**Kick-off: exhaust valve servo**

A motorcycle maker needs a supplier for the servo that opens and shuts the exhaust valve on its four-cylinder models. It is a 12 V gearmotor in a closed case; it turns a cable pulley and reports the pulley's angle. The same unit is sold as a spare. We plan for 40,000 a year, at a factory cost of no more than €16 with its wiring.

**Work.** Two wires pull the valve open and shut, with a stroke of 17 mm. The output must give 0.4 N·m, or 45 N in a wire, turn at 210 degrees a second unloaded, and draw about 4 W at the working load. The valve's own stops end the travel, and soot can seize it. The unit must bear 2.5 N·m at the output, with 280 N in one wire, until the engine controller cuts the current.

**Interfaces.** Both cables arrive side by side from one direction, with 6 mm ferrules, 1.5 mm wire and barrel nipples 5 mm across and 5 mm long. A dealer must be able to change them without opening the case. The controller reverses the motor's supply. It also gives 5 V and ground, and reads one voltage that must show the true angle as soon as the key is turned. The loom takes a four-way plug with 2.8 mm contacts and one 4 mm bullet. The body sits in a rubber holder on the frame and is held by one M5 screw.

**Place.** It sits near the engine, at up to 80 °C, in road spray (IP54), with vibration up to 350 Hz. It may take 80 × 75 mm in plan and 100 mm in height, less the loose wiring, and weigh 250 g.

**Maker.** We mould plastics and cast and machine small metal parts. We have no press for sintered metal. Assembly is by hand at benches, so people must see what they are fitting.

# The design

## What the valve asks of the pulley

At 0.4 N·m and 45 N the wire must run about 9 mm from the axis. A groove with a root radius of 8.3 mm puts the middle of a 1.5 mm wire at 9.05 mm. The 17 mm stroke then takes 17 / 9.05 rad = 108°, and I lay the pulley out for 120°.

The working load hardly tests the parts. The jam does: 2.5 N·m through the gears, 280 N on the shaft's end, and the same 280 N from the sheath into the case.

## One groove for two wires

Two grooves would be the obvious pulley. With 3 mm mouths and 1.2 mm flanges, the upper wire would stand 4.2 mm higher, and its share of the upper bearing's load would grow from 459 to 521 N. One groove is enough, because the wires leave on opposite sides of the axis.

The nipple pockets lie 70° apart, so the wires have about 53 and 57° of wrap at mid travel. That is close to the 54° needed each way. I estimate that over 120° one wire is paid out as the other is wound in, within 0.2 mm.

## The motor stands beside the output

A motor under the output would give a slim case. But from the pulley's top to the tips of the angle sensor's lugs is already 63.5 mm, and the motor with its board, its wires and the floor below needs another 43.5 mm. That makes 107 mm against a limit of 100. I set the motor 24 mm to one side, where its 24.4 mm can clears the sensor's 16 mm body by 3.8 mm. The whole unit is then 90 mm high.

## Spur gears, because of the 4 W

A 370-size motor turns at 9,000 rpm and stalls at 15 mN·m and 1.5 A. For 210° a second, or 35 rpm, it needs about 254:1.

A worm drive at 40 % efficiency would ask 0.4 / (254 × 0.4) = 3.9 mN·m of the motor, or 0.5 A and 6 W. Four spur stages at about 90 % each pass 65 %, so the motor gives 2.4 mN·m and draws 0.37 A. I take 10:42, 10:36, 10:42 and 9:36 teeth, which make 254:1. The modules grow from 0.4 to 0.8 mm with the torque.

Pinions of nine and ten teeth would be undercut at their foot. A 25° pressure angle and a profile shift of +0.2 avoid that, and the wheels take -0.2, so the centre distances stay standard. The train folds round the motor's pinion on three levels, 0.8 mm apart.

## Teeth that bear a jam, without a clutch

A slip clutch would spare the gears, but it adds parts and a setting to a unit that may cost €16. I size the teeth for the stalled motor instead: 15 mN·m × 254 × 0.65 = 2.5 N·m.

The last mesh then carries 2.5 N·m / 14.4 mm = 174 N on an 8 mm face. I estimate 111 MPa in the root of its pinion and 77 MPa in its wheel. Even glass-filled PPA breaks at about 110 MPa when hot, so this pinion must be metal. Sintered steel is closed to us, so it is hobbed from brass, and it runs on its hardened pin without a bush. The motor's pinion is hobbed brass too.

The other gears are moulded, which the cost demands at this volume. The fast first gear is acetal, and the other three are PPA-GF30. At 80 °C PA6-GF30 bears only about 70 MPa, too little for the output wheel, and PBT-GF30 about 80, too near the 70 MPa in the second gear's pinion. The third and the output wheel are moulded straight onto their pinion and shaft, so nothing has to be pressed or keyed afterwards.

The first gear's pinion and its mate are 6 mm wide. On 4 mm the acetal would see 39 MPa in a jam, and it bears about 40 when hot. The two thin gear pins are 17.8 mm long, so that they reach past the wider gears into the cover.

## The shaft under the wire's pull

The wire pulls 12.3 mm above the middle of the upper bush, so the bushes must stand well apart. One lies in the cover's boss and one under the wheel, 19.2 mm between their middles. At the jam the upper one bears at most (280 × 31.5 + 192 × 13.7) / 19.2 = 596 N. On 8 × 7.2 mm of sintered bronze that is 10 MPa.

The shaft is free-cutting steel, nickel plated. The pulley is die-cast zinc, since milling it from bar would waste money. A cross screw draws its flat onto the shaft's flat.

## A carrier instead of a gearbox in the housing

The gears could stand on the housing's floor, but then they would be fitted down a deep shell, out of sight. A separate carrier costs one more moulding and lets the whole train be built in the open.

The motor and sensor hang below it, and the lower bush and three gear pins sit in it. One core forms the bush seat and the pin holes, so the lower ends of the axes stand true to each other. The cover, located by its posts, steadies the upper ends: the pins slip into blind sockets there. They are needle rollers, which are never over their nominal length; ordinary dowel pins can be, and could use up the 0.4 mm of room over their ends.

## Shells that part at one joint

Housing, cover and carrier are PBT-GF30, which takes up little water and so holds its size. The housing draws straight off its core with 1° of draft. The cover needs one slide, for the two sheath seats and the windows under them.

At the jam a sheath pushes 10.4 mm above the lower edge of its holder's window. The two side walls there have a section modulus of about 168 mm³, so the stress is 280 × 10.4 / 168 = 17 MPa.

A nitrile ring in the cover's groove is squeezed by 20 %, and an O-ring on the shaft by 22 %. The case screws stand outside the ring. A split steel sleeve in the mounting eye takes the M5 screw's clamp force.

## Angle and wiring

A contactless sensor would need a magnet and live electronics. A hollow-shaft potentiometer needs neither, and it knows its angle at key-on. The output shaft's own D end turns it, so gear backlash doesn't reach the reading. Its 340° track covers the 120° arc.

The only board is a small one for interference suppression, on the motor's tags. Five wires are tied to a post of the carrier, so a tug doesn't reach the solder. They leave through a rubber grommet that grips each one.

## Building and servicing it

The bush, the pins and the motor with its rubber pads go into the carrier. Then the first, third and second gears and the output are set on it, and the cover is lowered over them. O-ring and washer follow from above, the E-clip from the side; carrier screws and sensor from below. The motor's pads are greased, the works go into the housing with the grommet, and four screws close the case. Pulley, pad, sleeve and plug come last.

To change a cable, the dealer lifts the nipple out of the pulley's top and draws the ferrule from its seat. The case stays shut.

## Check against the brief

- **Torque and pull:** met. 45 N takes 0.41 N·m, about a sixth of stall.
- **Speed:** to be tested. 9,000 / 254 = 35 rpm, or 213° a second, but the drag of gears and O-ring may use up that margin of 1 %. If so, the motor needs a faster winding.
- **Power:** slightly missed, 12 V × 0.37 A = 4.4 W. The gears offer no cheap cure, so I ask the buyer: will 4.4 W do, or must we look for a motor that idles on less current?
- **Stroke:** met, 19 mm over 120°.
- **Jam, cold:** met by estimate for every gear, since each bears it hot as well. The bushes at 10 MPa against about 20, and the sheath holders at 17 MPa against about 80 even when hot, have margin, and so has the shaft, with about 126 MPa in its clip groove against a yield of about 400; the pulley's pockets and the carrier are to be tested at that load.
- **Jam at 80 °C:** met by estimate for every gear. The output wheel comes closest, with 77 MPa against about 110. The second gear's pinion sees about 70 against the same 110, and the first gear's 39 × 4 / 6 = 26 against about 40. The controller must still cut the current promptly. A charging battery and the rotor's inertia may bring about 3.4 N·m when a stop is hit, and with it 105 MPa in the output wheel; that needs a test with repeated hits, as it lies within 5 % of breaking. If the wheel fails, it needs a wider face, or the controller must slow down before the stops.
- **Vibration:** to be tested. I estimate that the hot motor, held by its face alone, would rock at about 230 and 330 Hz, inside the engine's range. Ribs 0.25 mm off the can would limit its swing but leave it room to hammer. Three rubber pads, 2.5 mm thick, are therefore glued round the can's tail, and the wall of the well squeezes them by about 0.3 mm. They hold the can without play and damp it; the test, with heat-aged pads, must show whether that is enough.
- **IP54:** to be tested.
- **Lasting heat:** not shown. Motor, potentiometer and PVC parts must be ordered with a rating for 80 °C.
- **Size:** met, about 70 × 67 × 90 mm of 80 × 75 × 100, without the loose wiring.
- **Mass:** met by estimate, 200 g of 250; to be weighed.
- **Cables, loom, M5 screw, angle at key-on, cable change:** met. Seats of 6.1 mm take the ferrules, pockets of 5.16 mm the nipples, slots of 1.6 mm the wire and a 5.5 mm bore the screw; the plug has four 2.8 mm contacts, beside one 4 mm bullet socket. The potentiometer needs no homing, and both cables come off outside the case.
- **Assembly in view:** met for the gears. The cover hides the three pins as it goes over them, so shaft and posts must guide it; to be tried at the bench.
- **Cost:** not costed, so the €16 stays open until parts, wiring and bench time are priced. The choices that serve it are moulded wheels, a cast pulley, no clutch and no driver electronics.
- **Left to the motorcycle:** there are no end stops and no brake in the unit. The valve's stops end the travel, and friction in the motor and gears must hold the position. The working load drives back about 0.4 × 0.65 / 254 = 1.0 mN·m to the motor, whose drag at rest is still to be measured. If that is less, the controller must correct the drift, since shorted motor leads can only slow it.

design.py (build123d, millimetres) builds the pieces and their assembly, and ends with product, the parts list, where each made piece names the folder of its shop programs. Its other words: bodies: what moves as one, the first standing still; joins: how the copies of a body hold; joints: a tree, each at 0 in the pose drawn; flexible: thin and springy; couples: gears, screws, belts and cables; cables: drawn only; order: each copy with the way it comes from, and how far; show: about six seconds of the product at work; stands: false if it is held, hung or bolted down; mounted: what a wall, door or bench holds; part_of: the larger machine; in_place: wound, tied or threaded where it sits; yearly: how many are made in a year; spec: the ratings, loads, sizes and flows of such a product; drives: what moves each axis. Part 1 of 2:

FILE: design.py
"""Exhaust valve servo: a 12 V can motor turns a cable pulley through four spur stages, 254:1, and a potentiometer reports its angle."""

import math
from collections import namedtuple
from functools import cache

from build123d import *


def polar(radius, angle, centre=(0, 0)):
    return centre[0] + radius * math.cos(math.radians(angle)), centre[1] + radius * math.sin(math.radians(angle))


def lean(angle):
    return math.tan(math.radians(angle))


def bearing(start, end):
    return math.degrees(math.atan2(end[1] - start[1], end[0] - start[0]))


# ---- Case: the output axis is z, and the motor well stands on z = 0
DRAFT, PIN_DRAFT, SHUT_OFF_DRAFT = 1, 0.5, 2.5
LEAD_IN, BLEND = 0.3, 0.3
WALL, FLOOR = 2.3, 2
Z_SENSOR_WELL, Z_FLOOR, Z_JOINT, Z_EAR, Z_TOP, Z_BOSS = 22.5, 39.3, 57, 60, 66, 71
Z_CEILING = Z_TOP - FLOOR
X_LEFT, X_RIGHT, Y_SIDE, CORNER_R = -19.8, 44.3, 22.8, 4.8
Y_REAR, REAR_STEP = 26.5, (3, 13)  # the rear wall steps out round the third gear
RIGHT_BEND_Y = 14.6
MOTOR_AT = polar(24, -20)
BULGE_R, MOTOR_WELL_R, WELL_CHAMFER = 18, 17.1, 5
SENSOR_WELL_R, SENSOR_WELL_L, SENSOR_WELL_EDGE = 16.1, 20, 4
COLUMN_R, COLUMN_INSIDE_R = 5.3, 5
LEFT_SCREW, FRONT_SCREW, REAR_SCREW = (-15, 17.3), (X_RIGHT - COLUMN_R, -19.7), (37.4, 24.5)
CASE_SCREWS = [(LEFT_SCREW[0], -LEFT_SCREW[1]), FRONT_SCREW, REAR_SCREW, LEFT_SCREW]
CASE_SCREW_D, CASE_HEAD_D, CASE_HEAD_H, CASE_SCREW_TURN = 4, 8, 3.2, 25
CASE_SCREW_L, CASE_PILOT_D, CASE_CLEAR_D = 16, 3.4, 4.5
RIB_X, RIB_W = 45.6, 18.4  # the wall is thicker where the wires leave
TROUGH_R, Z_TROUGH, TROUGH_NOSE = 8.9, 40.8, 3.5
PAD_W, PAD_H, PAD_T, PAD_CORNER, PAD_Y = 10, 24, 1, 0.5, -26.3
Z_GROMMET, SLOT_R = 41.2, 3.8  # the slot widens to its mouth, where core and cavity shut on each other
KEYWAY_R, KEYWAY_X, TONGUE_R = 5.3, (42.9, 44.6), 4.75  # takes the grommet's tongue
MOTOR_PADS, MOTOR_PAD_W, MOTOR_PAD_H, MOTOR_PAD_T, Z_MOTOR_PAD = (20, 140, 260), 8, 7, 2.5, 16  # they steady the motor's tail: the well squeezes them by about 0.3

# ---- Cover
DOME_EDGE, EAR_EDGE = 2.5, 0.8
LEFT_NOTCH_X, LEFT_NOTCH_Y, LEFT_NOTCH_R = -9.6, (9.8, 12), 6.5
RIGHT_NOTCH_X, RIGHT_NOTCH_Y, RIGHT_NOTCH_R = 32.3, (-12.4, 18.8), 6
BOSS_R, BOSS_TAPER, BOSS_EDGE, BOSS_BLEND = 13.4, 10, 0.8, 0.5
BOSS_RIBS = (0, 60, 120)
HOLDER_X, HOLDER_Y, HOLDER_W, Z_HOLDER = 30.2, 8.7, 8.6, 80.3
X_SEAT = X_RIGHT + 0.4  # the holders stand a little proud of the screw ears
Z_CABLE = 76.5
SEAT_D, SEAT_DEPTH = 6.3, 10  # for the 6 mm ferrule of a Bowden sheath
WIRE_SLOT, WIRE_SLOT_DEPTH = 1.8, 5.8  # for 1.5 mm inner wire
WINDOW_W, WINDOW_H, WINDOW_DEPTH, Z_WINDOW = 3.3, 4.5, 11.5, 68.4
WEB_X, WEB_T, WEB_BLEND, Z_WEB = 37.5, 3, 2, 78.3
TAG_X, TAG_W, TAG_H = 25.2, 4.6, 0.3  # raised frames for the cables' numbers
DIMPLE_X, DIMPLE_D = 17.8, 1.4
EYE_AT, EYE_R, EYE_EDGE, Z_EYE = (20, 34), 5.5, 0.8, 63
EYE_HOLE, EYE_RIB_X, EYE_RIB_T = 7, 4.8, 2  # two ribs tie the eye to the wall
LIMITER_D, LIMITER_BORE, LIMITER_SLIT = 7.05, 5.5, 0.6  # a split steel sleeve in the eye takes the whole clamp force of the M5 mounting screw
LIP_T, LIP_H, LIP_PLAY = 1, 2, 0.15
GROOVE_W, GROOVE_H, SEAL_W, SEAL_H = 1.5, 1.4, 1, 1.75  # the seal is squeezed by 20%
PIP_D, PIP_H, PIPS = 1.8, 0.9, 14  # pips wedge the seal in its groove while the cover is handled

# ---- Gear train, sized for the stalled motor
PRESSURE_ANGLE, SHIFT = 25, 0.2  # pinions are shifted out and wheels in
ROOT_FILLET = 0.4  # in modules: every flank runs into its root circle without a corner
# teeth are thinned for backlash, in the last stage those of the brass pinion alone; the pinions' tips are topped to keep a land
Stage = namedtuple("Stage", "module pinion wheel face pinion_d pinion_thinning wheel_thinning")
FIRST = Stage(0.4, 10, 42, 2.2, 4.9, 0.04, 0.04)
SECOND = Stage(0.5, 10, 36, 6, 6.1, 0.05, 0.05)
THIRD = Stage(0.6, 10, 42, 5, 7.3, 0.06, 0.06)
LAST = Stage(0.8, 9, 36, 8, 8.9, 0.16, 0)


def centres(stage):
    return stage.module * (stage.pinion + stage.wheel) / 2


def tip_r(stage):
    return stage.module * (stage.wheel / 2 + 1 - SHIFT)


AXIS = (0, 0)
FIRST_AT, THIRD_AT = polar(centres(FIRST), 30, MOTOR_AT), polar(centres(LAST), 33)
SPAN = math.dist(THIRD_AT, FIRST_AT)
SECOND_AT = polar(centres(THIRD), bearing(THIRD_AT, FIRST_AT) + math.degrees(math.acos((SPAN**2 + centres(THIRD)**2 - centres(SECOND)**2) / (2 * SPAN * centres(THIRD)))), THIRD_AT)
# three levels: the first wheel lies lowest, the third above it, and the second beside the output wheel
LEVEL_GAP, END_PLAY, WHEEL_PLAY = 0.8, 0.15, 0.6
Z_CARRIER, CARRIER_T = 43.5, 1.8
Z_DECK = Z_CARRIER + CARRIER_T
Z_FIRST = Z_DECK + 0.6
Z_THIRD = Z_FIRST + FIRST.face + LEVEL_GAP
Z_OUTPUT = Z_THIRD + THIRD.face + LEVEL_GAP
Z_SECOND = Z_OUTPUT + SECOND.face  # the second gear hangs from this face, its pinion down
GEAR_WEB, GEAR_HUB_R, GEAR_HUB_H, GEAR_BORE, LEAD_IN_D = 1.4, 1.9, 0.3, 2.12, 2.6
FIRST_RIM_R, SECOND_RIM_R, THIRD_RIM_R = 6.6, 6.8, 10
STEM_R, STEM_HOLLOW_R, STEM_HOLLOW_H = 3.6, 2.3, 3.5  # the first gear's stem carries its pinion up past the third wheel
FIRST_GEAR_L = Z_SECOND + GEAR_HUB_H - Z_FIRST
THIRD_PINION_L, THIRD_BORE, THIRD_HUB_R, THIRD_WEB, THIRD_DISH = THIRD.face + LEVEL_GAP + LAST.face, 3.03, 6, 2.2, 0.8
KEY_GROOVE_D, KEY_GROOVE_Z, KEY_GROOVE_W = 7.2, 1.75, 1.5  # locks the moulded wheel along its pinion
MOTOR_PINION_L, MOTOR_PINION_BORE, Z_MOTOR_PINION = 4.2, 2, Z_FIRST - 0.3
PIN_D, PIN_L, THIRD_PIN_D, THIRD_PIN_L = 2, 17.8, 3, 19.8  # the pins are needle rollers to ISO 3096, which are never longer than their size
PIN_ROOM, SOCKET_FLOOR = 0.4, 0.8  # the room over each pin's end, and the cover's skin over the third pin
PIN_PRESS, PIN_SLIP = 0.02, 0.12  # the pins are pressed into the carrier, and slip into blind sockets of the cover
# each gear pin: where it stands, its size, its lower end, the radius of its bosses, and the faces of the gear that it carries
Pin = namedtuple("Pin", "at d length z boss_r low high")
PINS = [
    Pin(FIRST_AT, PIN_D, PIN_L, Z_DECK + 0.2, 1.9, Z_FIRST + STEM_HOLLOW_H, Z_FIRST + FIRST_GEAR_L + GEAR_HUB_H),
    Pin(SECOND_AT, PIN_D, PIN_L, Z_DECK + 0.2, 2.1, Z_THIRD - GEAR_HUB_H, Z_SECOND),
    Pin(THIRD_AT, THIRD_PIN_D, THIRD_PIN_L, Z_TOP - SOCKET_FLOOR - PIN_ROOM - THIRD_PIN_L, 3.2, Z_THIRD, Z_THIRD + THIRD_PINION_L),
]

# ---- Carrier
CARRIER_PLAY, RIB_T, BRACE_T = 0.55, 1.2, 2
CARRIER_X = -16  # its left edge stands back from the wall, for the gate's stub
POSTS = [(9, -16.5), (-6.2, 16.7), (27.6, 21), (39, -11.9)]  # the first locates the carrier and the second, in a slot, clocks it; the motor hangs between the first and the last
POST_R, Z_POST, POST_SOCKET_H, POST_SLOT, POST_PILOT_D, POST_CLEAR_D = 2.2, 50, 3, 0.3, 1.8, 2.5
CARRIER_SCREW_D, CARRIER_SCREW_L = 2.2, 13
Z_RIB = Z_THIRD - 0.9  # all that stands under the third wheel ends here
FRAME_KNOT, Z_FRAME, SCREW_WELL_R = (17, -11), Z_POST - 0.4, 2.95  # the ribs round the motor
TIE_AT, Z_TIE, TIE_POST_R = (24.3, 7.8), 33, 2.2  # the wires turn down beside a post and are tied to it, so that no pull reaches their solder
TIE_POST_AT = (TIE_AT[0] - 2 * TIE_POST_R, TIE_AT[1])
TIE_W, TIE_T, TIE_HEAD = 2.5, 1, (3.6, 5, 4.7)

# ---- Output shaft: it runs in two bushes 19 apart, one in the cover's boss and one in the carrier
SHAFT_D, SHAFT_FIT, SHAFT_CHAMFER, SHAFT_FLAT, NICKEL = 8, 0.04, 0.4, 3, 0.01  # the flat lies 3 from the axis
Z_SHAFT, Z_SHAFT_END = 34, 89.6
BUSH_D, BUSH_L, BUSH_SEAT_D, Z_BUSH = 12, 8, 11.94, 60.2  # pressed against a shoulder, and shut in by the lower shim
JOURNAL_D, JOURNAL_FIT = 6, 0.08  # its play takes up what the two bushes are out of line
LOWER_BUSH_D, LOWER_BUSH_L, LOWER_SEAT_D = 10, 6, 9.95  # pressed against a shoulder, and shut in by that of the shaft
Z_LOWER_BUSH = Z_RIB - LOWER_BUSH_L
Z_JOURNAL, Z_SHOULDER = Z_LOWER_BUSH - 0.5, Z_RIB + 0.6
WASHER_D, WASHER_T, SHAFT_END_PLAY = 14, 0.5, 0.3
GLAND_D, GLAND_H, O_RING_CORD = 10.3, 2.2, 1.5  # for an O-ring 8 x 1.5, squeezed by 22%
Z_GLAND = Z_BUSH + BUSH_L
Z_RECESS = Z_GLAND + GLAND_H
Z_HUB = Z_BUSH - WASHER_T - SHAFT_END_PLAY
CLIP_D, CLIP_T, CLIP_GROOVE_D, CLIP_GROOVE_W = 12, 0.7, 6, 0.75  # DIN 6799, size 6
Z_CLIP = Z_RECESS + WASHER_T + 0.05
OUTPUT_WEB, OUTPUT_HUB_R, OUTPUT_RIM_R, OUTPUT_RIBS = 2.2, 6.8, 11, (0, 120, 240)
OUTPUT_DISH = Z_HUB - 0.2 - OUTPUT_WEB - Z_OUTPUT
Z_NOTCH, NOTCH_W = Z_OUTPUT + 0.8, 3.1  # it locks the moulded wheel; the knurl that drives it, as long as the hub, is drawn plain

# ---- Pulley: its x axis is the cross screw's
PULLEY_TURN, Z_PULLEY, PULLEY_H = -85, 72.1, 17.9
FLANGE_R, FLANGE_RIM, FLANGES_W, HUB_R, COLLAR_R = 13.4, 1.2, 5.4, 8.35, 5
GROOVE_ROOT_R, GROOVE_BOTTOM = 8.3, 1  # round-bottomed, for 1.5 mm wire
PULLEY_BORE = 8.1  # the cross screw draws flat onto flat, so the play for the plated shaft lies on the round side
POCKET_DRAFT, CLIP_TURN = 1.6, PULLEY_TURN + 25
NIPPLE_D, NIPPLE_R, NIPPLE_TURN, NIPPLE_SPREAD, SLIT_SPREAD = 5.3, 7.8, -137, 35, 7  # pockets for 5 mm barrel nipples
NIPPLE_L, NIPPLE_FLOOR, NIPPLE_PAD_R = 5, 1, 3.5  # a floor in each pocket holds the barrel's wire level with the groove
Z_CROSS, CROSS_X, CROSS_D, CROSS_L, CROSS_HEAD_D, CROSS_CLEAR_D, CROSS_SINK_D = 85, 7, 4, 10, 8.4, 4.5, 9
SENSOR_TRACK, MID_TRAVEL = 340, 40
WORKING_ARC = 120  # over this arc the pockets leave enough wrap: one wire is paid out as the other is wound in, within 0.2 mm

# ---- Motor, 370 size (6.4 boss, two M3 holes 17 apart), and its suppression board
MOTOR_TURN = 120
MOTOR_D, MOTOR_L, MOTOR_CAP, MOTOR_BOSS_D, MOTOR_BOSS_H = 24.4, 30.8, 2, 6.4, 1.7
MOTOR_SHAFT_D, MOTOR_SHAFT_L, MOTOR_SCREW_R, MOTOR_SCREW_D, MOTOR_SCREW_L, MOTOR_THREAD_L = 2, 6.5, 8.5, 3, 4, 2
MOTOR_SCREWS = [polar(side * MOTOR_SCREW_R, MOTOR_TURN, MOTOR_AT) for side in (-1, 1)]
Z_MOTOR_SCREW = Z_CARRIER + MOTOR_SCREW_L - MOTOR_THREAD_L + 0.2  # pads under the heads let the screws enter the can by 1.8, short of the windings
KNURL_D, KNURL_L = 2.02, 4  # a straight knurl on its shaft end takes the pinion; it is drawn plain
MOTOR_TAG_R, MOTOR_TAG_W, MOTOR_TAG_T, MOTOR_TAG_L = 8, 2, 0.4, 3.5
BOARD_D, BOARD_T, BOARD_BORE, BOARD_STAND, TAG_HOLE, WIRE_HOLE = 22, 1, 7.2, 1, 2.4, 1.2
BOARD_WIRES, RISERS = [(-2, -8.2), (2, -8.2)], (87, 78)  # the wires' holes, and where round the can they rise
Z_BOARD = Z_CARRIER - MOTOR_L - BOARD_STAND

# ---- Potentiometer with a hollow shaft, which the output shaft's D end turns
SENSOR_TURN = PULLEY_TURN + MID_TRAVEL + 90  # at mid travel the flat lies square to the lugs, and the wiper is in the middle of its track
Z_SENSOR, SENSOR_D, SENSOR_DEPTH, SENSOR_ROTOR_D, SENSOR_ROTOR_L = 40, 16, 9, 7, 7.2
SENSOR_SHAFT_D, SENSOR_FLAT, SENSOR_FLAT_END = 4, 1.5, 0.5  # the usual 4 mm D, 3.5 over the flat, which ends short of the journal
SENSOR_EAR_R, SENSOR_EAR_W, SENSOR_EAR_T, SENSOR_EARS, SENSOR_SCREW_L = 10.5, 5, 1.5, (-100, 100), 6.5  # the ears fit one way round only
SENSOR_SCREWS = [polar(SENSOR_EAR_R, SENSOR_TURN + angle) for angle in SENSOR_EARS]
SENSOR_LUG_X, SENSOR_LUG_PITCH, SENSOR_LUG_L = 4.5, 3.5, 4.5

# ---- Harness
WIRE_D, WIRE_BEND, BUNDLE_R, TIED_R = 1.6, 5.5, 1.7, 1.4  # five wires of 0.5 mm2
INSIDE_BEND, INSIDE_TURN = 6.8, 27  # inside, the bundle swings round the motor
BUNDLE, FOLD_ROWS = [polar(BUNDLE_R, 72 * k - 90) for k in range(5)], (-2, -1, 1, 2, 0)  # each wire's place in the ring, and in the row at the fold
GROMMET_NECK_R, GROMMET_NECK_L = 3.05, 1.8
GROMMET_NOSE_L, BARB_R, BARB_AT = 3.4, 3.45, 0.7  # the sleeve is stretched over a barb
GROMMET_HOLE, GROMMET_SQUEEZE = 1.35, 0.3  # each hole grips and seals its wire; the tongue is squeezed by 15 to 23%
X_NECK = RIB_X - lean(DRAFT) * (Z_JOINT - Z_GROMMET)  # where the grommet leaves the wall
X_SLEEVE = X_NECK + GROMMET_NECK_L
SLEEVE_D, SLEEVE_T, SLEEVE_RISE, SLEEVE_BEND_X, SLEEVE_BEND_R, SLEEVE_ROLL = 7.2, 0.5, 31, 48, 7, -10
BAND_ALONG, BAND_W, BAND_T = 20.4, 3.6, 1.2
BAND_HEAD = (6.2, 4.6, 6.4)
FOLD_ALONG, FOLD_R, FOLD_ANGLE, FOLD_OVAL, FOLD_RUN, RETURN_L = 28.6, 5, 185, (5, 9.6), 7, 32  # the sleeve flattens where it is folded
PLUG_W, PLUG_H, PLUG_L, PLUG_PITCH = 9.4, 8.6, 19, 4.2  # for 2.8 mm blades
BULLET_D, BULLET_L = 6.8, 28  # the cover of a 4 mm bullet socket

BOTTOM, TOP = (Align.CENTER, Align.CENTER, Align.MIN), (Align.CENTER, Align.CENTER, Align.MAX)


# ---- Sketches and features that several pieces share
def place(at, z, turn=0, flip=False):
    return Location((*at, z), (0, 0, turn)) * Rot(180 * flip, 0, 0)


def round_corners(sketch, corners):
    for x, y, radius in corners:
        if radius:
            fillet(sketch.vertices().sort_by_distance((x, y, 0))[0], radius)


def rounded_polygon(*corners):
    """Corners (x, y, radius), counter-clockwise."""
    with BuildSketch() as outline:
        Polygon(*[corner[:2] for corner in corners], align=None)
        round_corners(outline, corners)
    return outline.sketch


def disc(radius, centre=(0, 0)):
    with BuildSketch() as outline:
        with Locations(centre):
            Circle(radius)
    return outline.sketch


def bar(start, end, width):
    with BuildSketch() as outline:
        with Locations(((start[0] + end[0]) / 2, (start[1] + end[1]) / 2)):
            Rectangle(math.dist(start, end), width, rotation=bearing(start, end))
    return outline.sketch


def flatted(diameter, flat):
    """A D section with its flat toward +x."""
    with BuildSketch() as outline:
        Circle(diameter / 2)
        with Locations((flat, 0)):
            Rectangle(diameter, diameter, align=(Align.MIN, Align.CENTER), mode=Mode.SUBTRACT)
    return outline.sketch


def grown(outline, amount):
    """An outline of lines and arcs, offset outward by that much."""
    edges = outline.wire().order_edges()
    turning = sum((edge @ 0).cross(edge @ 1).Z for edge in edges)

    def normal(edge, along):
        return (edge % along).cross(Vector(0, 0, math.copysign(1, turning)))

    corners = []
    for before, edge in zip([edges[-1], *edges], edges):
        first, second = normal(before, 1), normal(edge, 0)
        corners.append(edge @ 0 + (first + second) * (amount / (1 + first.dot(second))))
    with BuildSketch() as result:
        with BuildLine():
            for edge, start, end in zip(edges, corners, corners[1:] + corners[:1]):
                if edge.geom_type == GeomType.LINE:
                    Line(start, end)
                else:
                    ThreePointArc(start, edge @ 0.5 + normal(edge, 0.5) * amount, end)
        make_face()
    return result.sketch


def drafted(outline, z0, z1, edge=0, angle=DRAFT):
    """The outline at z0, drawn to z1 with walls that lean in, and its far edge rounded."""
    way = math.copysign(1, z1 - z0)
    with BuildPart() as prism:
        extrude(Pos(0, 0, z0) * outline, abs(z1 - z0), dir=(0, 0, way))
        if angle:
            draft([face for face in prism.faces() if abs(face.normal_at().Z) < 0.5], Plane((0, 0, z0), z_dir=(0, 0, way)), angle)
        if edge:
            fillet(prism.faces().sort_by(Axis.Z, reverse=way < 0)[-1].edges(), edge)
    return prism.part


def post(radius, centre, z_tip, z_root):
    """A round boss or core pin with that radius at its tip."""
    return drafted(disc(radius, centre), z_tip, z_root, angle=-PIN_DRAFT)


def lead_in(diameter, centre, z, way=1, size=LEAD_IN):
    """The chamfer at the mouth of a hole that opens at z, upward or downward."""
    with BuildPart() as cone:
        with Locations(Plane((*centre, z), z_dir=(0, 0, way))):
            Cone(diameter / 2 - size, diameter / 2 + size, 2 * size, align=TOP)
    return cone.part


def turned(*corners):
    """A body of revolution about z from corners (r, z, radius)."""
    with BuildPart() as body:
        revolve(Plane.XZ * rounded_polygon(*corners), Axis.Z)
    return body.part


def channel(radius, z_axis, x0, x1, sides=DRAFT, end=DRAFT):
    """A drafted, round-bottomed U along x that hangs from the case joint."""
    low = radius - lean(sides) * (Z_JOINT - z_axis)
    with BuildPart() as body:
        with BuildSketch(Plane.YZ.offset(x0 - 2)):
            with BuildLine():
                side = Line((-radius, Z_JOINT), (-low, z_axis))
                TangentArc((-low, z_axis), (low, z_axis), tangent=side % 1)
                Polyline((low, z_axis), (radius, Z_JOINT), (-radius, Z_JOINT))
            make_face()
        extrude(amount=x1 - x0 + 4, dir=(1, 0, 0))
        split(bisect_by=Plane((x0, 0, Z_JOINT), z_dir=(1, 0, lean(DRAFT))))
        split(bisect_by=Plane((x1, 0, Z_JOINT), z_dir=(-1, 0, lean(end))))
    return body.part


@cache
def gear_outline(teeth, module, shift, thinning, tip):
    """Involute teeth with round roots; one tooth points along +x."""
    angle = math.radians(PRESSURE_ANGLE)
    pitch = module * teeth / 2
    base, root = pitch * math.cos(angle), pitch - module * (1.25 - shift)
    thickness = module * (math.pi / 2 + 2 * shift * math.tan(angle)) - thinning

    def half_tooth(radius):
        roll = math.acos(min(base / radius, 1))
        return math.degrees(thickness / 2 / pitch + math.tan(angle) - angle - math.tan(roll) + roll)

    # the fillet leaves the flank at the foot, and meets the root circle at the heel; inside the base circle the flank is radial
    fillet_r = ROOT_FILLET * module
    centre = root + fillet_r
    if centre < math.hypot(base, fillet_r):
        foot, heel = math.sqrt(centre**2 - fillet_r**2), half_tooth(base) + math.degrees(math.asin(fillet_r / centre))
    else:
        foot, heel = math.hypot(base, math.sqrt(centre**2 - base**2) - fillet_r), half_tooth(centre) + math.degrees(fillet_r / base)
    start = max(base, foot)
    radii = [start + (tip - start) * (k / 5) ** 1.5 for k in range(6)]
    with BuildLine() as tooth:
        for side in (-1, 1):
            TangentArc(polar(root, side * heel), polar(foot, side * half_tooth(foot)), tangent=polar(1, side * (heel - 90)))
            if foot < base:
                Line(polar(foot, side * half_tooth(base)), polar(base, side * half_tooth(base)))
            Spline(*[polar(radius, side * half_tooth(radius)) for radius in radii])
        ThreePointArc(*[polar(tip, side * half_tooth(tip)) for side in (-1, 0, 1)])
        ThreePointArc(*[polar(root, turn) for turn in (heel, 180 / teeth, 360 / teeth - heel)])
    return Face(Wire([edge.rotate(Axis.Z, 360 * k / teeth) for k in range(teeth) for edge in tooth.edges()]))


def pinion_outline(stage):
    return gear_outline(stage.pinion, stage.module, SHIFT, stage.pinion_thinning, stage.pinion_d / 2)


def wheel_outline(stage):
    return gear_outline(stage.wheel, stage.module, -SHIFT, stage.wheel_thinning, tip_r(stage))


def dish(hub_r, rim_r, depth):
    """The drafted, round-cornered ring that is cored out of a wheel from z = 0."""
    return turned((hub_r, 0, 0), (rim_r, 0, 0), (rim_r - 0.2, depth, 0.5), (hub_r + 0.2, depth, 0.5))


# ---- The case in plan, at its joint
@cache
def wall_outline():
    with BuildSketch() as outline:
        add(rounded_polygon(
            (X_LEFT, -Y_SIDE, CORNER_R), (MOTOR_AT[0], -Y_SIDE, 0), (MOTOR_AT[0], FRONT_SCREW[1], 0), (X_RIGHT, FRONT_SCREW[1], 0),
            (X_RIGHT, RIGHT_BEND_Y, 15), (*polar(COLUMN_R - 0.3, 0, REAR_SCREW), 0), (REAR_SCREW[0], Y_REAR, 0),
            (REAR_STEP[1], Y_REAR, 15), (REAR_STEP[0], Y_SIDE, 15), (X_LEFT, Y_SIDE, CORNER_R)))
        add(disc(BULGE_R, MOTOR_AT))
        round_corners(outline, [(*polar(BULGE_R, -126, MOTOR_AT), 0.6), (*polar(BULGE_R, -40, MOTOR_AT), 0.6)])
    return outline.sketch


@cache
def case_outline():
    with BuildSketch() as outline:
        add(wall_outline())
        with Locations(FRONT_SCREW, REAR_SCREW):
            Circle(COLUMN_R)
        round_corners(outline, [(*polar(COLUMN_R, -155, FRONT_SCREW), 1), (*polar(COLUMN_R, 160, REAR_SCREW), 1), (*polar(COLUMN_R, -5, REAR_SCREW), 3)])
    return outline.sketch


@cache
def room_outline():
    """The inside of the housing: it passes the screw columns on their inner side, and so does the seal."""
    with BuildSketch() as outline:
        add(grown(wall_outline(), -WALL))
        with Locations(*CASE_SCREWS):
            Circle(COLUMN_INSIDE_R, mode=Mode.SUBTRACT)
        fillet([corner for corner in outline.vertices() if any(math.dist((corner.X, corner.Y), at) < COLUMN_INSIDE_R + 0.01 for at in CASE_SCREWS)], 1.6)
    return outline.sketch


@cache
def dome_outline():
    """The raised part of the cover, notched for the four screw heads."""
    far, mouth = 60, DOME_EDGE + 0.5
    left = rounded_polygon((X_LEFT - 1, LEFT_NOTCH_Y[0], 0), (LEFT_NOTCH_X, LEFT_NOTCH_Y[1], LEFT_NOTCH_R), (LEFT_NOTCH_X, far, 0), (X_LEFT - 1, far, 0))
    front = rounded_polygon((RIGHT_NOTCH_X, -far, 0), (far, -far, 0), (far, RIGHT_NOTCH_Y[0], 0), (RIGHT_NOTCH_X, RIGHT_NOTCH_Y[0], RIGHT_NOTCH_R))
    rear = rounded_polygon((RIGHT_NOTCH_X, RIGHT_NOTCH_Y[1], RIGHT_NOTCH_R - 1.5), (far, RIGHT_NOTCH_Y[1], 0), (far, far, 0), (RIGHT_NOTCH_X, far, 0))
    with BuildSketch() as outline:
        add(wall_outline())
        add([left, left.mirror(Plane.XZ), front, rear], mode=Mode.SUBTRACT)
        for side in (-1, 1):
            round_corners(outline, [(LEFT_NOTCH_X, side * Y_SIDE, mouth), (X_LEFT, side * LEFT_NOTCH_Y[0], mouth)])
        round_corners(outline, [(RIGHT_NOTCH_X, -Y_SIDE, mouth), (RIGHT_NOTCH_X, Y_REAR, mouth), *[(X_RIGHT, y, mouth) for y in RIGHT_NOTCH_Y]])
    return outline.sketch


def seal_band(width):
    with BuildSketch() as band:
        add(grown(room_outline(), (GROOVE_W + width) / 2))
        add(grown(room_outline(), (GROOVE_W - width) / 2) if width < GROOVE_W else room_outline(), mode=Mode.SUBTRACT)
    return band.sketch


def wells(inset, z_top):
    """The motor well, the sensor well and the cable trough: their outside, or with an inset their inside."""
    radius = MOTOR_WELL_R - inset
    foot = radius - lean(DRAFT) * (Z_FLOOR - WELL_CHAMFER)
    chamfer_size = WELL_CHAMFER - 0.6 * inset
    with BuildSketch() as sensor_well:
        with Locations((SENSOR_WELL_L / 2, 0)):
            SlotCenterToCenter(SENSOR_WELL_L, 2 * (SENSOR_WELL_R - inset))
    with BuildPart() as body:
        add(channel(TROUGH_R - inset, Z_TROUGH, MOTOR_AT[0], X_RIGHT - inset if inset else RIB_X))
        fillet([edge for edge in body.faces().sort_by(Axis.X)[-1].edges() if edge.center().Z < Z_JOINT - 1], TROUGH_NOSE - inset)
        with Locations(MOTOR_AT):
            add(turned((0, inset, 0), (foot - chamfer_size, inset, 4 - inset), (foot, inset + chamfer_size, 4 - inset), (radius, z_top, 0), (0, z_top, 0)))
        add(drafted(sensor_well.sketch, z_top, Z_SENSOR_WELL + inset, SENSOR_WELL_EDGE - inset))
    return body.part


def grommet_slot():
    return channel(SLOT_R, Z_GROMMET, X_RIGHT - 2 * WALL, RIB_X + 2, SHUT_OFF_DRAFT, SHUT_OFF_DRAFT)


# ---- Made pieces
@cache
def make_housing():
    with BuildPart() as housing:
        add(drafted(case_outline(), Z_JOINT, Z_FLOOR, 0.6))
        add(drafted(bar((X_RIGHT - WALL, 0), (RIB_X, 0), RIB_W), Z_JOINT, Z_FLOOR, 0.6))
        add(wells(0, Z_FLOOR + 1))
        add(drafted(bar((MOTOR_AT[0], PAD_Y), (MOTOR_AT[0], PAD_Y + 4), PAD_W), Z_JOINT, Z_JOINT - PAD_H))  # flat land under the pad
        add(drafted(room_outline(), Z_JOINT, Z_FLOOR + FLOOR, 0.6), mode=Mode.SUBTRACT)
        add(wells(WALL, Z_FLOOR + FLOOR + 1), mode=Mode.SUBTRACT)
        add(grommet_slot(), mode=Mode.SUBTRACT)
        add(channel(KEYWAY_R, Z_GROMMET, *KEYWAY_X, SHUT_OFF_DRAFT), mode=Mode.SUBTRACT)
        for at in CASE_SCREWS:
            add(post(CASE_PILOT_D / 2 - 0.1, at, Z_FLOOR + FLOOR, Z_JOINT), mode=Mode.SUBTRACT)
            add(lead_in(CASE_PILOT_D, at, Z_JOINT, size=0.4), mode=Mode.SUBTRACT)
    return housing.part


def holder(y):
    """One cable holder, before its seat, window and slot."""
    front, back = y - HOLDER_W / 2, y + HOLDER_W / 2
    with BuildPart() as block:
        add(drafted(rounded_polygon((HOLDER_X, front, 0), (X_SEAT, front, 0), (X_SEAT, back, 0), (HOLDER_X, back, 0)), Z_JOINT, Z_HOLDER))
        fillet(block.faces().sort_by(Axis.Z)[-1].edges().filter_by(Axis.X), 1.3)
        fillet([edge for edge in block.faces().sort_by(Axis.X)[0].edges() if edge.center().Z > Z_EAR], 0.6)
    return block.part


def holder_web():
    """Ties the two holders, and blends into each."""
    reach = HOLDER_Y - HOLDER_W / 2 + 0.3
    with BuildSketch() as web:
        with Locations((WEB_X, 0)):
            Rectangle(WEB_T + 2 * WEB_BLEND, 2 * reach + 2)
            with GridLocations(WEB_T + 3 * WEB_BLEND, 0, 2, 1):
                RectangleRounded(3 * WEB_BLEND, 2 * reach, WEB_BLEND + 0.2, mode=Mode.SUBTRACT)
    return drafted(web.sketch, Z_CEILING, Z_WEB)


def carrier_posts():
    """The last one stands half under a screw's notch, and ends there in the wall."""
    with BuildPart() as posts:
        with Locations(*[place((x, y), Z_POST, math.copysign(90, y)) for x, y in POSTS]):
            Cone(POST_R, POST_R + lean(PIN_DRAFT) * (Z_CEILING - Z_POST), Z_CEILING - Z_POST, align=BOTTOM)
        with Locations((POSTS[3][0], RIGHT_NOTCH_Y[0] + FLOOR / 2, Z_EAR - 0.5)):
            Box(4 * POST_R, 4 * POST_R, Z_TOP - Z_JOINT, align=(Align.CENTER, Align.MAX, Align.MIN), mode=Mode.SUBTRACT)
    return posts.part


def wheel_room(stage, at):
    return drafted(disc(tip_r(stage) + WHEEL_PLAY, at), Z_CEILING, Z_JOINT - LIP_H, angle=-PIN_DRAFT)


def holder_cores(reach=1):
    """The sheath seats and the windows under them, all drawn toward +x."""
    with BuildPart() as cores:
        for y in (-HOLDER_Y, HOLDER_Y):
            with Locations(Plane.YZ.offset(X_SEAT).location):
                add(drafted(disc(SEAT_D / 2 - 0.1, (y, Z_CABLE)), -SEAT_DEPTH, reach, angle=-PIN_DRAFT))
                add(drafted(bar((y, Z_WINDOW - WINDOW_H / 2 + 0.1), (y, Z_WINDOW + WINDOW_H / 2 - 0.1), WINDOW_W - 0.2), -WINDOW_DEPTH, reach, angle=-PIN_DRAFT))
    return cores.part


@cache
def cover_room():
    """The inside of the cover, less the bush's tube and its ribs."""
    lip = grown(room_outline(), -LIP_PLAY - LIP_T)
    tube_r = BUSH_D / 2 + FLOOR
    with BuildPart() as room:
        add(drafted(lip, Z_JOINT - LIP_H, Z_CEILING))
        add(drafted(grown(dome_outline(), -FLOOR), Z_JOINT, Z_CEILING), mode=Mode.INTERSECT)
        add(drafted(lip, Z_JOINT - LIP_H, Z_JOINT))
        add([wheel_room(LAST, AXIS), wheel_room(SECOND, SECOND_AT)])
        add(drafted(disc(BOSS_R - WALL), Z_CEILING, Z_BOSS - FLOOR, 0.5, BOSS_TAPER - 3))
        add(drafted(disc(tube_r), Z_BUSH + 0.2, Z_BOSS, angle=-DRAFT), mode=Mode.SUBTRACT)
        for angle in BOSS_RIBS:  # ribs between the bush's tube and the boss
            add(drafted(bar(polar(-BOSS_R, angle), polar(BOSS_R, angle), RIB_T), Z_CEILING, Z_BOSS, angle=-PIN_DRAFT), mode=Mode.SUBTRACT)
    return room.part


@cache
def make_cover():
    with BuildPart() as cover:
        add(drafted(case_outline(), Z_JOINT, Z_EAR, EAR_EDGE))
        add(drafted(dome_outline(), Z_JOINT, Z_TOP, DOME_EDGE))
        add(turned((0, Z_CEILING, 0), (BOSS_R + 0.6, Z_CEILING, 0), (BOSS_R + 0.6, Z_TOP, 0), (BOSS_R, Z_TOP, BOSS_BLEND),
                   (BOSS_R - lean(BOSS_TAPER) * (Z_BOSS - Z_TOP), Z_BOSS, BOSS_EDGE), (0, Z_BOSS, 0)))
        add([holder(-HOLDER_Y), holder(HOLDER_Y), holder_web()])
        with BuildSketch(Plane.XZ):  # the rib of the cable trough runs out under the holders
            Polygon((X_RIGHT - 1, Z_JOINT), (RIB_X, Z_JOINT), (RIB_X - 0.05, Z_EAR - 1.2), (X_RIGHT - 1, Z_EAR + 1), align=None)
        extrude(amount=RIB_W / 2, both=True)
        x, y, lug = *EYE_AT, EYE_R + 0.4
        add(drafted(rounded_polygon((x - lug - 2, Y_REAR - 2, 0), (x + lug + 2, Y_REAR - 2, 0), (x + lug - 0.7, y + lug, 5.5), (x - lug + 0.7, y + lug, 5.5)), Z_JOINT, Z_EAR, 0.5))
        for side in (-1, 1):
            add(drafted(bar((x + side * EYE_RIB_X, Y_REAR - 1.5), (x + side * (EYE_RIB_X - 0.9), y - 1.5), EYE_RIB_T), Z_JOINT + 1, Z_EYE - EYE_EDGE - 0.1))
        add(drafted(disc(EYE_R, EYE_AT), Z_JOINT + 1, Z_EYE, EYE_EDGE))
        with BuildSketch(Plane.XY.offset(Z_TOP)):
            with Locations((TAG_X, -HOLDER_Y), (TAG_X, HOLDER_Y)):
                Rectangle(TAG_W, TAG_W)
                Rectangle(TAG_W - 1.2, TAG_W - 1.2, mode=Mode.SUBTRACT)
        extrude(amount=TAG_H)
        with Locations((DIMPLE_X, 0, Z_TOP)):
            Cone(DIMPLE_D / 2 - 0.1, DIMPLE_D / 2, 0.5, align=TOP, mode=Mode.SUBTRACT)
        # inside: lip, room, seal groove, posts for the carrier, bosses for the gear pins
        add(drafted(grown(room_outline(), -LIP_PLAY), Z_JOINT, Z_JOINT - LIP_H, angle=3))
        add(cover_room(), mode=Mode.SUBTRACT)
        extrude(Pos(0, 0, Z_JOINT) * seal_band(GROOVE_W), GROOVE_H, dir=(0, 0, 1), mode=Mode.SUBTRACT)
        add(carrier_posts())
        for x, y in POSTS[:2]:
            add(drafted(bar((x, y), (x, math.copysign(Y_SIDE - WALL - 0.6, y)), BRACE_T), Z_JOINT - LIP_H + 0.3, Z_CEILING, angle=-PIN_DRAFT))
        for pin in PINS:
            add(post(pin.boss_r + 0.15, pin.at, pin.high + END_PLAY, Z_CEILING) - wheel_room(LAST, AXIS))
            add(drafted(disc((pin.d + PIN_SLIP) / 2, pin.at), pin.high, pin.z + pin.length + PIN_ROOM, angle=0), mode=Mode.SUBTRACT)
            add(lead_in(pin.d + PIN_SLIP, pin.at, pin.high + END_PLAY, -1), mode=Mode.SUBTRACT)
        for at in POSTS:
            add(post(POST_PILOT_D / 2 - 0.08, at, Z_CARRIER + CARRIER_SCREW_L + 1.5, Z_POST), mode=Mode.SUBTRACT)
            add(lead_in(POST_PILOT_D, at, Z_POST, -1), mode=Mode.SUBTRACT)
        # the bore of the boss: bush seat with its lead-in, O-ring gland, recess for the washer
        add(turned((0, Z_BUSH, 0), (BUSH_SEAT_D / 2 + 0.4, Z_BUSH, 0), (BUSH_SEAT_D / 2, Z_BUSH + 0.7, 0), (BUSH_SEAT_D / 2, Z_GLAND, 0), (GLAND_D / 2, Z_GLAND, 0),
                   (GLAND_D / 2, Z_RECESS - 0.3, 0), (GLAND_D / 2 + 0.2, Z_RECESS, 0), (WASHER_D / 2 + 0.15, Z_RECESS, 0), (WASHER_D / 2 + 0.25, Z_BOSS, 0), (0, Z_BOSS, 0)), mode=Mode.SUBTRACT)
        add(holder_cores(), mode=Mode.SUBTRACT)
        for y in (-HOLDER_Y, HOLDER_Y):
            add(drafted(bar((HOLDER_X - 1, y), (X_SEAT + 1, y), WIRE_SLOT - 0.2), Z_HOLDER - WIRE_SLOT_DEPTH, Z_HOLDER, angle=-DRAFT), mode=Mode.SUBTRACT)
        for at in CASE_SCREWS:
            add(post(CASE_CLEAR_D / 2, at, Z_JOINT, Z_EAR), mode=Mode.SUBTRACT)
        add([drafted(disc(EYE_HOLE / 2, EYE_AT), Z_JOINT, Z_EYE, angle=0), lead_in(EYE_HOLE, EYE_AT, Z_EYE)], mode=Mode.SUBTRACT)
    return cover.part


@cache
def make_carrier():
    """Carries motor and sensor below, and the lower ends of all shafts above."""
    tube_r = LOWER_BUSH_D / 2 + FLOOR
    with BuildPart() as carrier:
        add(drafted(grown(room_outline(), -CARRIER_PLAY), Z_CARRIER, Z_DECK))
        split(bisect_by=Plane((CARRIER_X, 0, Z_CARRIER), z_dir=(1, 0, -lean(DRAFT))))
        add(post(tube_r, AXIS, Z_RIB, Z_DECK))
        for at in POSTS[:2]:
            add(post(POST_R + 0.9, at, Z_POST + POST_SOCKET_H, Z_DECK))
        for at in POSTS[2:]:
            add(post(POST_R, at, Z_POST, Z_DECK))
        for pin in PINS:
            add(post(pin.boss_r, pin.at, pin.low - END_PLAY, Z_DECK))
        # ribs tie the bush and the last two pins to the posts; a frame, deep but for where the third wheel passes, does so for the motor's screws
        front, rear = MOTOR_SCREWS
        ribs = [(AXIS, POSTS[0]), (AXIS, POSTS[1]), (SECOND_AT, POSTS[2])]
        braces = [(AXIS, THIRD_AT), (THIRD_AT, POSTS[2]), *[(rear, at) for at in (FRAME_KNOT, AXIS, THIRD_AT, POSTS[2])]]
        frame = [(POSTS[0], FRAME_KNOT), *[(front, at) for at in (FRAME_KNOT, POSTS[0], POSTS[3])]]
        for lines, width, top in ((ribs, RIB_T, Z_RIB - 0.2), (braces, BRACE_T, Z_RIB - 0.2), (frame, BRACE_T, Z_FRAME)):
            for start, end in lines:
                add(drafted(bar(start, end, width), Z_DECK, top, angle=PIN_DRAFT))
        add(post(BRACE_T, FRAME_KNOT, Z_FRAME + 0.2, Z_DECK))
        for at, top in ((front, Z_FRAME + 0.2), (rear, Z_RIB)):
            add(post(SCREW_WELL_R + RIB_T, at, top, Z_DECK))
            add(post(SCREW_WELL_R, at, Z_MOTOR_SCREW, top), mode=Mode.SUBTRACT)
        # below: the foot of the bush's seat, the sensor's bosses, and the post for the wires
        add(post(tube_r, AXIS, Z_LOWER_BUSH - 1, Z_CARRIER))
        for at in SENSOR_SCREWS:
            add([post(POST_R, at, Z_SENSOR, Z_CARRIER), drafted(bar(AXIS, at, RIB_T), Z_CARRIER, Z_LOWER_BUSH - 0.5, angle=PIN_DRAFT)])
        add(post(TIE_POST_R, TIE_POST_AT, Z_TIE - TIE_W / 2 - 0.7, Z_CARRIER))
        add(post(1, TIE_POST_AT, Z_TIE + 2 * TIE_W, Z_DECK), mode=Mode.SUBTRACT)
        for pin in PINS:
            add(drafted(disc((pin.d - PIN_PRESS) / 2, pin.at), pin.z, pin.low, angle=0), mode=Mode.SUBTRACT)
            add(lead_in(pin.d - PIN_PRESS, pin.at, pin.low - END_PLAY, size=0.2), mode=Mode.SUBTRACT)
        add(turned((0, Z_LOWER_BUSH - 1, 0), (JOURNAL_D / 2 + 0.7, Z_LOWER_BUSH - 1, 0), (JOURNAL_D / 2 + 0.8, Z_LOWER_BUSH, 0), (LOWER_SEAT_D / 2, Z_LOWER_BUSH, 0),
                   (LOWER_SEAT_D / 2, Z_RIB - 0.5, 0), (LOWER_SEAT_D / 2 + 0.3, Z_RIB, 0), (0, Z_RIB, 0)), mode=Mode.SUBTRACT)
        for at in POSTS:
            add(post(POST_CLEAR_D / 2, at, Z_CARRIER, Z_POST), mode=Mode.SUBTRACT)
        with BuildSketch() as sockets:
            add(disc(POST_R + 0.04, POSTS[0]))
            with Locations(POSTS[1]):
                SlotCenterToCenter(POST_SLOT, 2 * (POST_R + 0.04), rotation=bearing(*POSTS[:2]))
        add([drafted(socket, Z_POST, Z_POST + POST_SOCKET_H, angle=-1.5) for socket in sockets.faces()], mode=Mode.SUBTRACT)
        add([lead_in(2 * POST_R + 0.1, at, Z_POST + POST_SOCKET_H) for at in POSTS[:2]], mode=Mode.SUBTRACT)
        for at in SENSOR_SCREWS:
            add([post(POST_PILOT_D / 2 - 0.04, at, Z_DECK, Z_SENSOR), lead_in(POST_PILOT_D, at, Z_SENSOR, -1)], mode=Mode.SUBTRACT)
        with BuildSketch(Plane.XY.offset(Z_CARRIER)):
            with Locations(MOTOR_AT):
                Circle(MOTOR_BOSS_D / 2 + 0.04)
            with Locations(*MOTOR_SCREWS):
                Circle(MOTOR_SCREW_D / 2 + 0.2)
        extrude(amount=Z_MOTOR_SCREW - Z_CARRIER, mode=Mode.SUBTRACT)
        add(lead_in(MOTOR_BOSS_D + 0.08, MOTOR_AT, Z_CARRIER, -1), mode=Mode.SUBTRACT)
    return carrier.part


def make_first_gear():
    """A dished wheel, a stem that is hollow round the carrier's boss, and the pinion."""
    stem = Z_THIRD + THIRD.face - Z_FIRST
    with BuildPart() as gear:
        extrude(wheel_outline(FIRST), FIRST.face, dir=(0, 0, 1))
        add(drafted(disc(FIRST_RIM_R), 0, FIRST.face - GEAR_WEB, 0.4, 5), mode=Mode.SUBTRACT)
        add(turned((0, FIRST.face - 0.5, 0), (STEM_R + 0.6, FIRST.face - 0.5, 0), (STEM_R + 0.6, FIRST.face, 0), (STEM_R, FIRST.face, 0.4),
                   (SECOND.pinion_d / 2 + 0.1, stem, 0), (0, stem, 0)))
        add(drafted(disc(STEM_HOLLOW_R + 0.1), 0, STEM_HOLLOW_H, angle=2), mode=Mode.SUBTRACT)
        extrude(Pos(0, 0, stem) * pinion_outline(SECOND), FIRST_GEAR_L - stem, dir=(0, 0, 1))
        add(drafted(disc(GEAR_HUB_R), FIRST_GEAR_L, FIRST_GEAR_L + GEAR_HUB_H, angle=5))
        Hole(GEAR_BORE / 2)
        add(lead_in(GEAR_BORE, AXIS, STEM_HOLLOW_H, -1), mode=Mode.SUBTRACT)
    return gear.part


def make_second_gear():
    """A dished wheel and its pinion, which ends in a thrust hub."""
    length = Z_SECOND - Z_THIRD
    with BuildPart() as gear:
        extrude(wheel_outline(SECOND), SECOND.face, dir=(0, 0, 1))
        add(dish(GEAR_HUB_R + 0.6, SECOND_RIM_R, SECOND.face - GEAR_WEB - 0.4), mode=Mode.SUBTRACT)
        extrude(Pos(0, 0, SECOND.face) * pinion_outline(THIRD), length - SECOND.face, dir=(0, 0, 1))
        add(drafted(disc(GEAR_HUB_R), length, length + GEAR_HUB_H, angle=5))
        Hole(GEAR_BORE / 2)
        add(lead_in(GEAR_BORE, AXIS, length + GEAR_HUB_H), mode=Mode.SUBTRACT)
    return gear.part


@cache
def make_third_pinion():
    with BuildPart() as pinion:
        extrude(pinion_outline(LAST), THIRD_PINION_L, dir=(0, 0, 1))
        with BuildSketch(Plane.XY.offset(KEY_GROOVE_Z)):
            Circle(LAST.pinion_d)
            Circle(KEY_GROOVE_D / 2, mode=Mode.SUBTRACT)
        extrude(amount=KEY_GROOVE_W, mode=Mode.SUBTRACT)
        with Locations(Plane.YX, Plane.XY.offset(THIRD_PINION_L)):
            CounterSinkHole(THIRD_BORE / 2, THIRD_PIN_D / 2 + LEAD_IN, counter_sink_angle=90)
    return pinion.part


def third_wheel_form():
    with BuildPart() as wheel:
        extrude(wheel_outline(THIRD), THIRD.face, dir=(0, 0, 1))
        add(dish(THIRD_HUB_R, THIRD_RIM_R, THIRD_DISH), mode=Mode.SUBTRACT)
        with Locations(place(AXIS, THIRD.face, flip=True)):
            add(dish(THIRD_HUB_R, THIRD_RIM_R, THIRD.face - THIRD_WEB - THIRD_DISH), mode=Mode.SUBTRACT)
    return wheel.part


def make_third_wheel():
    """Moulded over the foot of its pinion, whose teeth key it."""
    with BuildPart() as wheel:
        add(third_wheel_form())
        add(make_third_pinion(), mode=Mode.SUBTRACT)
        Hole(THIRD_PIN_D / 2 + 2 * LEAD_IN)
    return wheel.part


def make_motor_pinion():
    with BuildPart() as pinion:
        extrude(pinion_outline(FIRST), MOTOR_PINION_L, dir=(0, 0, 1))
        with Locations(Plane.YX):
            CounterSinkHole(MOTOR_PINION_BORE / 2, LEAD_IN_D / 2, counter_sink_angle=90)
    return pinion.part


def shaft_steps():
    """Radius and upper end of the sensor's stub, the lower journal and the shank, from the stub's tip."""
    return [((SENSOR_SHAFT_D - SHAFT_FIT) / 2, Z_JOURNAL - Z_SHAFT), ((JOURNAL_D - JOURNAL_FIT) / 2, Z_SHOULDER - Z_SHAFT), ((SHAFT_D - SHAFT_FIT) / 2, Z_SHAFT_END - Z_SHAFT)]


@cache
def make_output_shaft():
    """Its flats lie on one side, which clocks the sensor to the pulley."""
    (stub_r, stub), (journal_r, journal), (radius, length) = shaft_steps()
    edge = SHAFT_CHAMFER
    with BuildPart() as shaft:
        add(turned((0, 0, 0), (stub_r - edge, 0, 0), (stub_r, edge, 0), (stub_r, stub, BLEND), (journal_r - edge, stub, 0), (journal_r, stub + edge, 0), (journal_r, journal, BLEND),
                   (radius - edge, journal, 0), (radius, journal + edge, 0), (radius, length - edge, 0), (radius - edge, length, 0), (0, length, 0)))
        with BuildSketch(Plane.XY.offset(Z_CLIP - Z_SHAFT)):
            Circle(SHAFT_D)
            Circle(CLIP_GROOVE_D / 2, mode=Mode.SUBTRACT)
        extrude(amount=CLIP_GROOVE_W, mode=Mode.SUBTRACT)
        # the pulley's flat, the wheel's notch and the sensor's flat
        for flat, start, width in ((SHAFT_FLAT, Z_PULLEY, length), (SHAFT_FLAT, Z_NOTCH, NOTCH_W), (SENSOR_FLAT, Z_SHAFT, stub - SENSOR_FLAT_END)):
            with Locations((flat, 0, start - Z_SHAFT)):
                Box(SHAFT_D, SHAFT_D, width, align=(Align.MIN, Align.CENTER, Align.MIN), mode=Mode.SUBTRACT)
        with Locations((0, 0, Z_CROSS - Z_SHAFT)):
            Cylinder(CROSS_D / 2, 2 * SHAFT_D, rotation=(0, 90, 0), mode=Mode.SUBTRACT)
    return shaft.part

def output_wheel_form():
    """The web lies in the middle; above it the wheel is hollow round the cover's bush."""
    web_top = OUTPUT_DISH + OUTPUT_WEB
    with BuildPart() as wheel:
        extrude(wheel_outline(LAST), LAST.face, dir=(0, 0, 1))
        add(drafted(disc(OUTPUT_RIM_R), LAST.face, web_top, 0.8, 3), mode=Mode.SUBTRACT)
        add(drafted(disc(OUTPUT_HUB_R), web_top, Z_HUB - Z_OUTPUT, angle=5))
        add(dish(OUTPUT_HUB_R - 0.5, OUTPUT_RIM_R, OUTPUT_DISH), mode=Mode.SUBTRACT)
        for angle in OUTPUT_RIBS:
            add(drafted(bar(polar(OUTPUT_HUB_R - 1, angle), polar(OUTPUT_RIM_R + 0.5, angle), RIB_T + 0.4), web_top - 1, 0.3))
    return wheel.part


def make_output_wheel():
    """Moulded over the output shaft's knurl and notch."""
    with BuildPart() as wheel:
        add(output_wheel_form())
        with Locations((0, 0, Z_SHAFT - Z_OUTPUT)):
            add(make_output_shaft(), mode=Mode.SUBTRACT)
    return wheel.part


def nipple_places():
    return [polar(NIPPLE_R, NIPPLE_TURN + side * NIPPLE_SPREAD) for side in (-1, 1)]


def nipple_pin(at):
    """The die's pin for one pocket, from the pulley's top down to the pocket's floor."""
    floor = Z_CABLE - Z_PULLEY - NIPPLE_L / 2
    tip = disc(NIPPLE_D / 2 - lean(POCKET_DRAFT) * NIPPLE_L / 2, (NIPPLE_R, 0))
    return drafted(Rot(0, 0, bearing(AXIS, at)) * tip, floor, PULLEY_H + 1, angle=-POCKET_DRAFT)


@cache
def pulley_blank():
    """As cast, before its groove, bore and cross hole; the die parts in the middle of the groove."""
    middle = Z_CABLE - Z_PULLEY
    low, high = middle - FLANGES_W / 2, middle + FLANGES_W / 2
    floor = middle - NIPPLE_L / 2
    with BuildPart() as blank:
        add(turned((0, 0, 0), (COLLAR_R - 0.1, 0, 0.3), (COLLAR_R, low, 0), (FLANGE_R - 0.07, low, 0.5), (FLANGE_R, middle, 0), (FLANGE_R - 0.07, high, 0.5),
                   (HUB_R, high + 0.6, 0.4), (HUB_R - 0.2, PULLEY_H, 0.4), (0, PULLEY_H, 0)))
        with Locations(Plane.YX, Plane.XY.offset(PULLEY_H)):  # the bore's lead-ins are cast
            Cone(SHAFT_FLAT - 0.5, PULLEY_BORE / 2 + LEAD_IN, PULLEY_BORE / 2 + LEAD_IN - SHAFT_FLAT + 0.5, align=TOP, mode=Mode.SUBTRACT)
        for at, side in zip(nipple_places(), (-1, 1)):
            turn = NIPPLE_TURN + side * SLIT_SPREAD
            slit, lower_slit = (bar(polar(start, turn, at), polar(FLANGE_R, turn, at), WIRE_SLOT) for start in (0, NIPPLE_D / 2 - 0.4))
            add(drafted(disc(NIPPLE_PAD_R, at), low, floor - NIPPLE_FLOOR, angle=10))
            add(drafted(slit, middle, PULLEY_H + 1, angle=-POCKET_DRAFT), mode=Mode.SUBTRACT)
            add(drafted(lower_slit, middle, 0, angle=-POCKET_DRAFT), mode=Mode.SUBTRACT)
            add(nipple_pin(at), mode=Mode.SUBTRACT)
    return blank.part


def make_pulley():
    middle = Z_CABLE - Z_PULLEY
    mouth, bottom = FLANGES_W / 2 - FLANGE_RIM, GROOVE_ROOT_R + GROOVE_BOTTOM
    with BuildPart() as pulley:
        add(pulley_blank())
        with BuildSketch(Plane.XZ):
            with BuildLine():
                ThreePointArc((bottom, middle + GROOVE_BOTTOM), (GROOVE_ROOT_R, middle), (bottom, middle - GROOVE_BOTTOM))
                Polyline((bottom, middle - GROOVE_BOTTOM), (FLANGE_R, middle - mouth), (FLANGE_R + 1, middle), (FLANGE_R, middle + mouth), (bottom, middle + GROOVE_BOTTOM))
            make_face()
        revolve(axis=Axis.Z, mode=Mode.SUBTRACT)
        extrude(flatted(PULLEY_BORE, SHAFT_FLAT), PULLEY_H, dir=(0, 0, 1), mode=Mode.SUBTRACT)
        with Locations(Plane.YZ.offset(CROSS_X).location * Pos(0, Z_CROSS - Z_PULLEY)):
            Cylinder(CROSS_CLEAR_D / 2, CROSS_X, align=TOP, mode=Mode.SUBTRACT)
            Cylinder(CROSS_SINK_D / 2, HUB_R, align=BOTTOM, mode=Mode.SUBTRACT)
            Cone(0.5, CROSS_SINK_D / 2, CROSS_SINK_D / 2 - 0.5, align=TOP, mode=Mode.SUBTRACT)
    return pulley.part


def make_case_seal():
    with BuildPart() as seal:
        extrude(seal_band(SEAL_W), SEAL_H, dir=(0, 0, 1))
        path = grown(room_outline(), GROOVE_W / 2).wire()
        with Locations(*[path @ ((k + 0.5) / PIPS) + Vector(0, 0, SEAL_H) for k in range(PIPS)]):
            Cylinder(PIP_D / 2, PIP_H, align=TOP)
    return seal.part


def make_grommet():
    """About the wires' axis. It fills the slot up to the joint, where the cover wedges it down and the case seal crosses it."""
    with BuildPart() as grommet:
        with Locations((-RIB_X, 0, -Z_GROMMET)):
            add(channel(SLOT_R, Z_GROMMET, X_RIGHT - WALL, RIB_X, SHUT_OFF_DRAFT))
            add(channel(TONGUE_R, Z_GROMMET, KEYWAY_X[0] - GROMMET_SQUEEZE / 2, KEYWAY_X[1] + GROMMET_SQUEEZE / 2, SHUT_OFF_DRAFT))
        extrude(grommet.faces().sort_by(Axis.Z)[-1], GROMMET_SQUEEZE)
        with Locations(Plane.YZ.offset(X_NECK - RIB_X).location):  # neck and nose grow straight out of the face
            barb, tip = GROMMET_NECK_L + BARB_AT, GROMMET_NECK_L + GROMMET_NOSE_L
            add(turned((0, -1, 0), (GROMMET_NECK_R, -1, 0), (GROMMET_NECK_R, barb - 0.4, 0), (BARB_R, barb, 0), (BARB_R, barb + 0.4, 0), (GROMMET_NECK_R - 0.1, tip, 0), (0, tip, 0)))
            with Locations(*BUNDLE):
                Cylinder(GROMMET_HOLE / 2, 20, mode=Mode.SUBTRACT)
    return grommet.part


def make_pad():
    with BuildPart() as pad:
        with BuildSketch():
            RectangleRounded(PAD_W, PAD_H, PAD_CORNER)
        extrude(amount=PAD_T)
    return pad.part


def make_motor_pad():
    """About the motor's axis: it is bent round the can, with its middle toward +x."""
    with BuildPart() as pad:
        Cylinder(MOTOR_D / 2 + MOTOR_PAD_T, MOTOR_PAD_H, align=BOTTOM)
        Cylinder(MOTOR_D / 2, MOTOR_PAD_H, align=BOTTOM, mode=Mode.SUBTRACT)
        Box(MOTOR_D, MOTOR_PAD_W, MOTOR_PAD_H, align=(Align.MIN, Align.CENTER, Align.MIN), mode=Mode.INTERSECT)
    return pad.part


def make_suppression_board():
    """Sits on the motor's tags; its two chokes and two capacitors are left out."""
    with BuildPart() as board:
        with BuildSketch():
            Circle(BOARD_D / 2)
            Circle(BOARD_BORE / 2, mode=Mode.SUBTRACT)
            with PolarLocations(MOTOR_TAG_R, 2):
                Circle(TAG_HOLE / 2, mode=Mode.SUBTRACT)
            with Locations(*BOARD_WIRES):
                Circle(WIRE_HOLE / 2, mode=Mode.SUBTRACT)
        extrude(amount=BOARD_T)
    return board.part


# ---- Bought units and standard parts
def make_motor():
    with BuildPart() as motor:
        Cylinder(MOTOR_D / 2, MOTOR_L - MOTOR_CAP, align=TOP)
        fillet(motor.edges().sort_by(Axis.Z)[-1], 0.9)
        Cylinder(MOTOR_D / 2 - 0.6, MOTOR_L, align=TOP)  # end cap
        Cylinder(MOTOR_BOSS_D / 2, MOTOR_BOSS_H, align=BOTTOM)
        with Locations((0, 0, -MOTOR_L)):
            Cylinder(MOTOR_BOSS_D / 2, MOTOR_BOSS_H, align=TOP)  # rear bearing
            with PolarLocations(MOTOR_TAG_R, 2):
                Box(2, MOTOR_TAG_W + 2, BOARD_STAND, align=TOP)
                Box(MOTOR_TAG_T, MOTOR_TAG_W, MOTOR_TAG_L, align=TOP)
        with Locations((0, 0, MOTOR_BOSS_H)):
            Cylinder(MOTOR_SHAFT_D / 2 + 0.02, MOTOR_L, align=TOP, mode=Mode.SUBTRACT)
        with PolarLocations(MOTOR_SCREW_R, 2):
            Cylinder(MOTOR_SCREW_D / 2, MOTOR_THREAD_L + 1, align=TOP, mode=Mode.SUBTRACT)
    return motor.part


def make_motor_shaft():
    with BuildPart() as shaft:
        with Locations((0, 0, MOTOR_SHAFT_L)):
            Cylinder(MOTOR_SHAFT_D / 2, MOTOR_SHAFT_L + MOTOR_L - MOTOR_BOSS_H - 0.1, align=TOP)
            Cylinder(KNURL_D / 2, KNURL_L, align=TOP)
        chamfer(shaft.edges().sort_by(Axis.Z)[-1], 0.2)
    return shaft.part
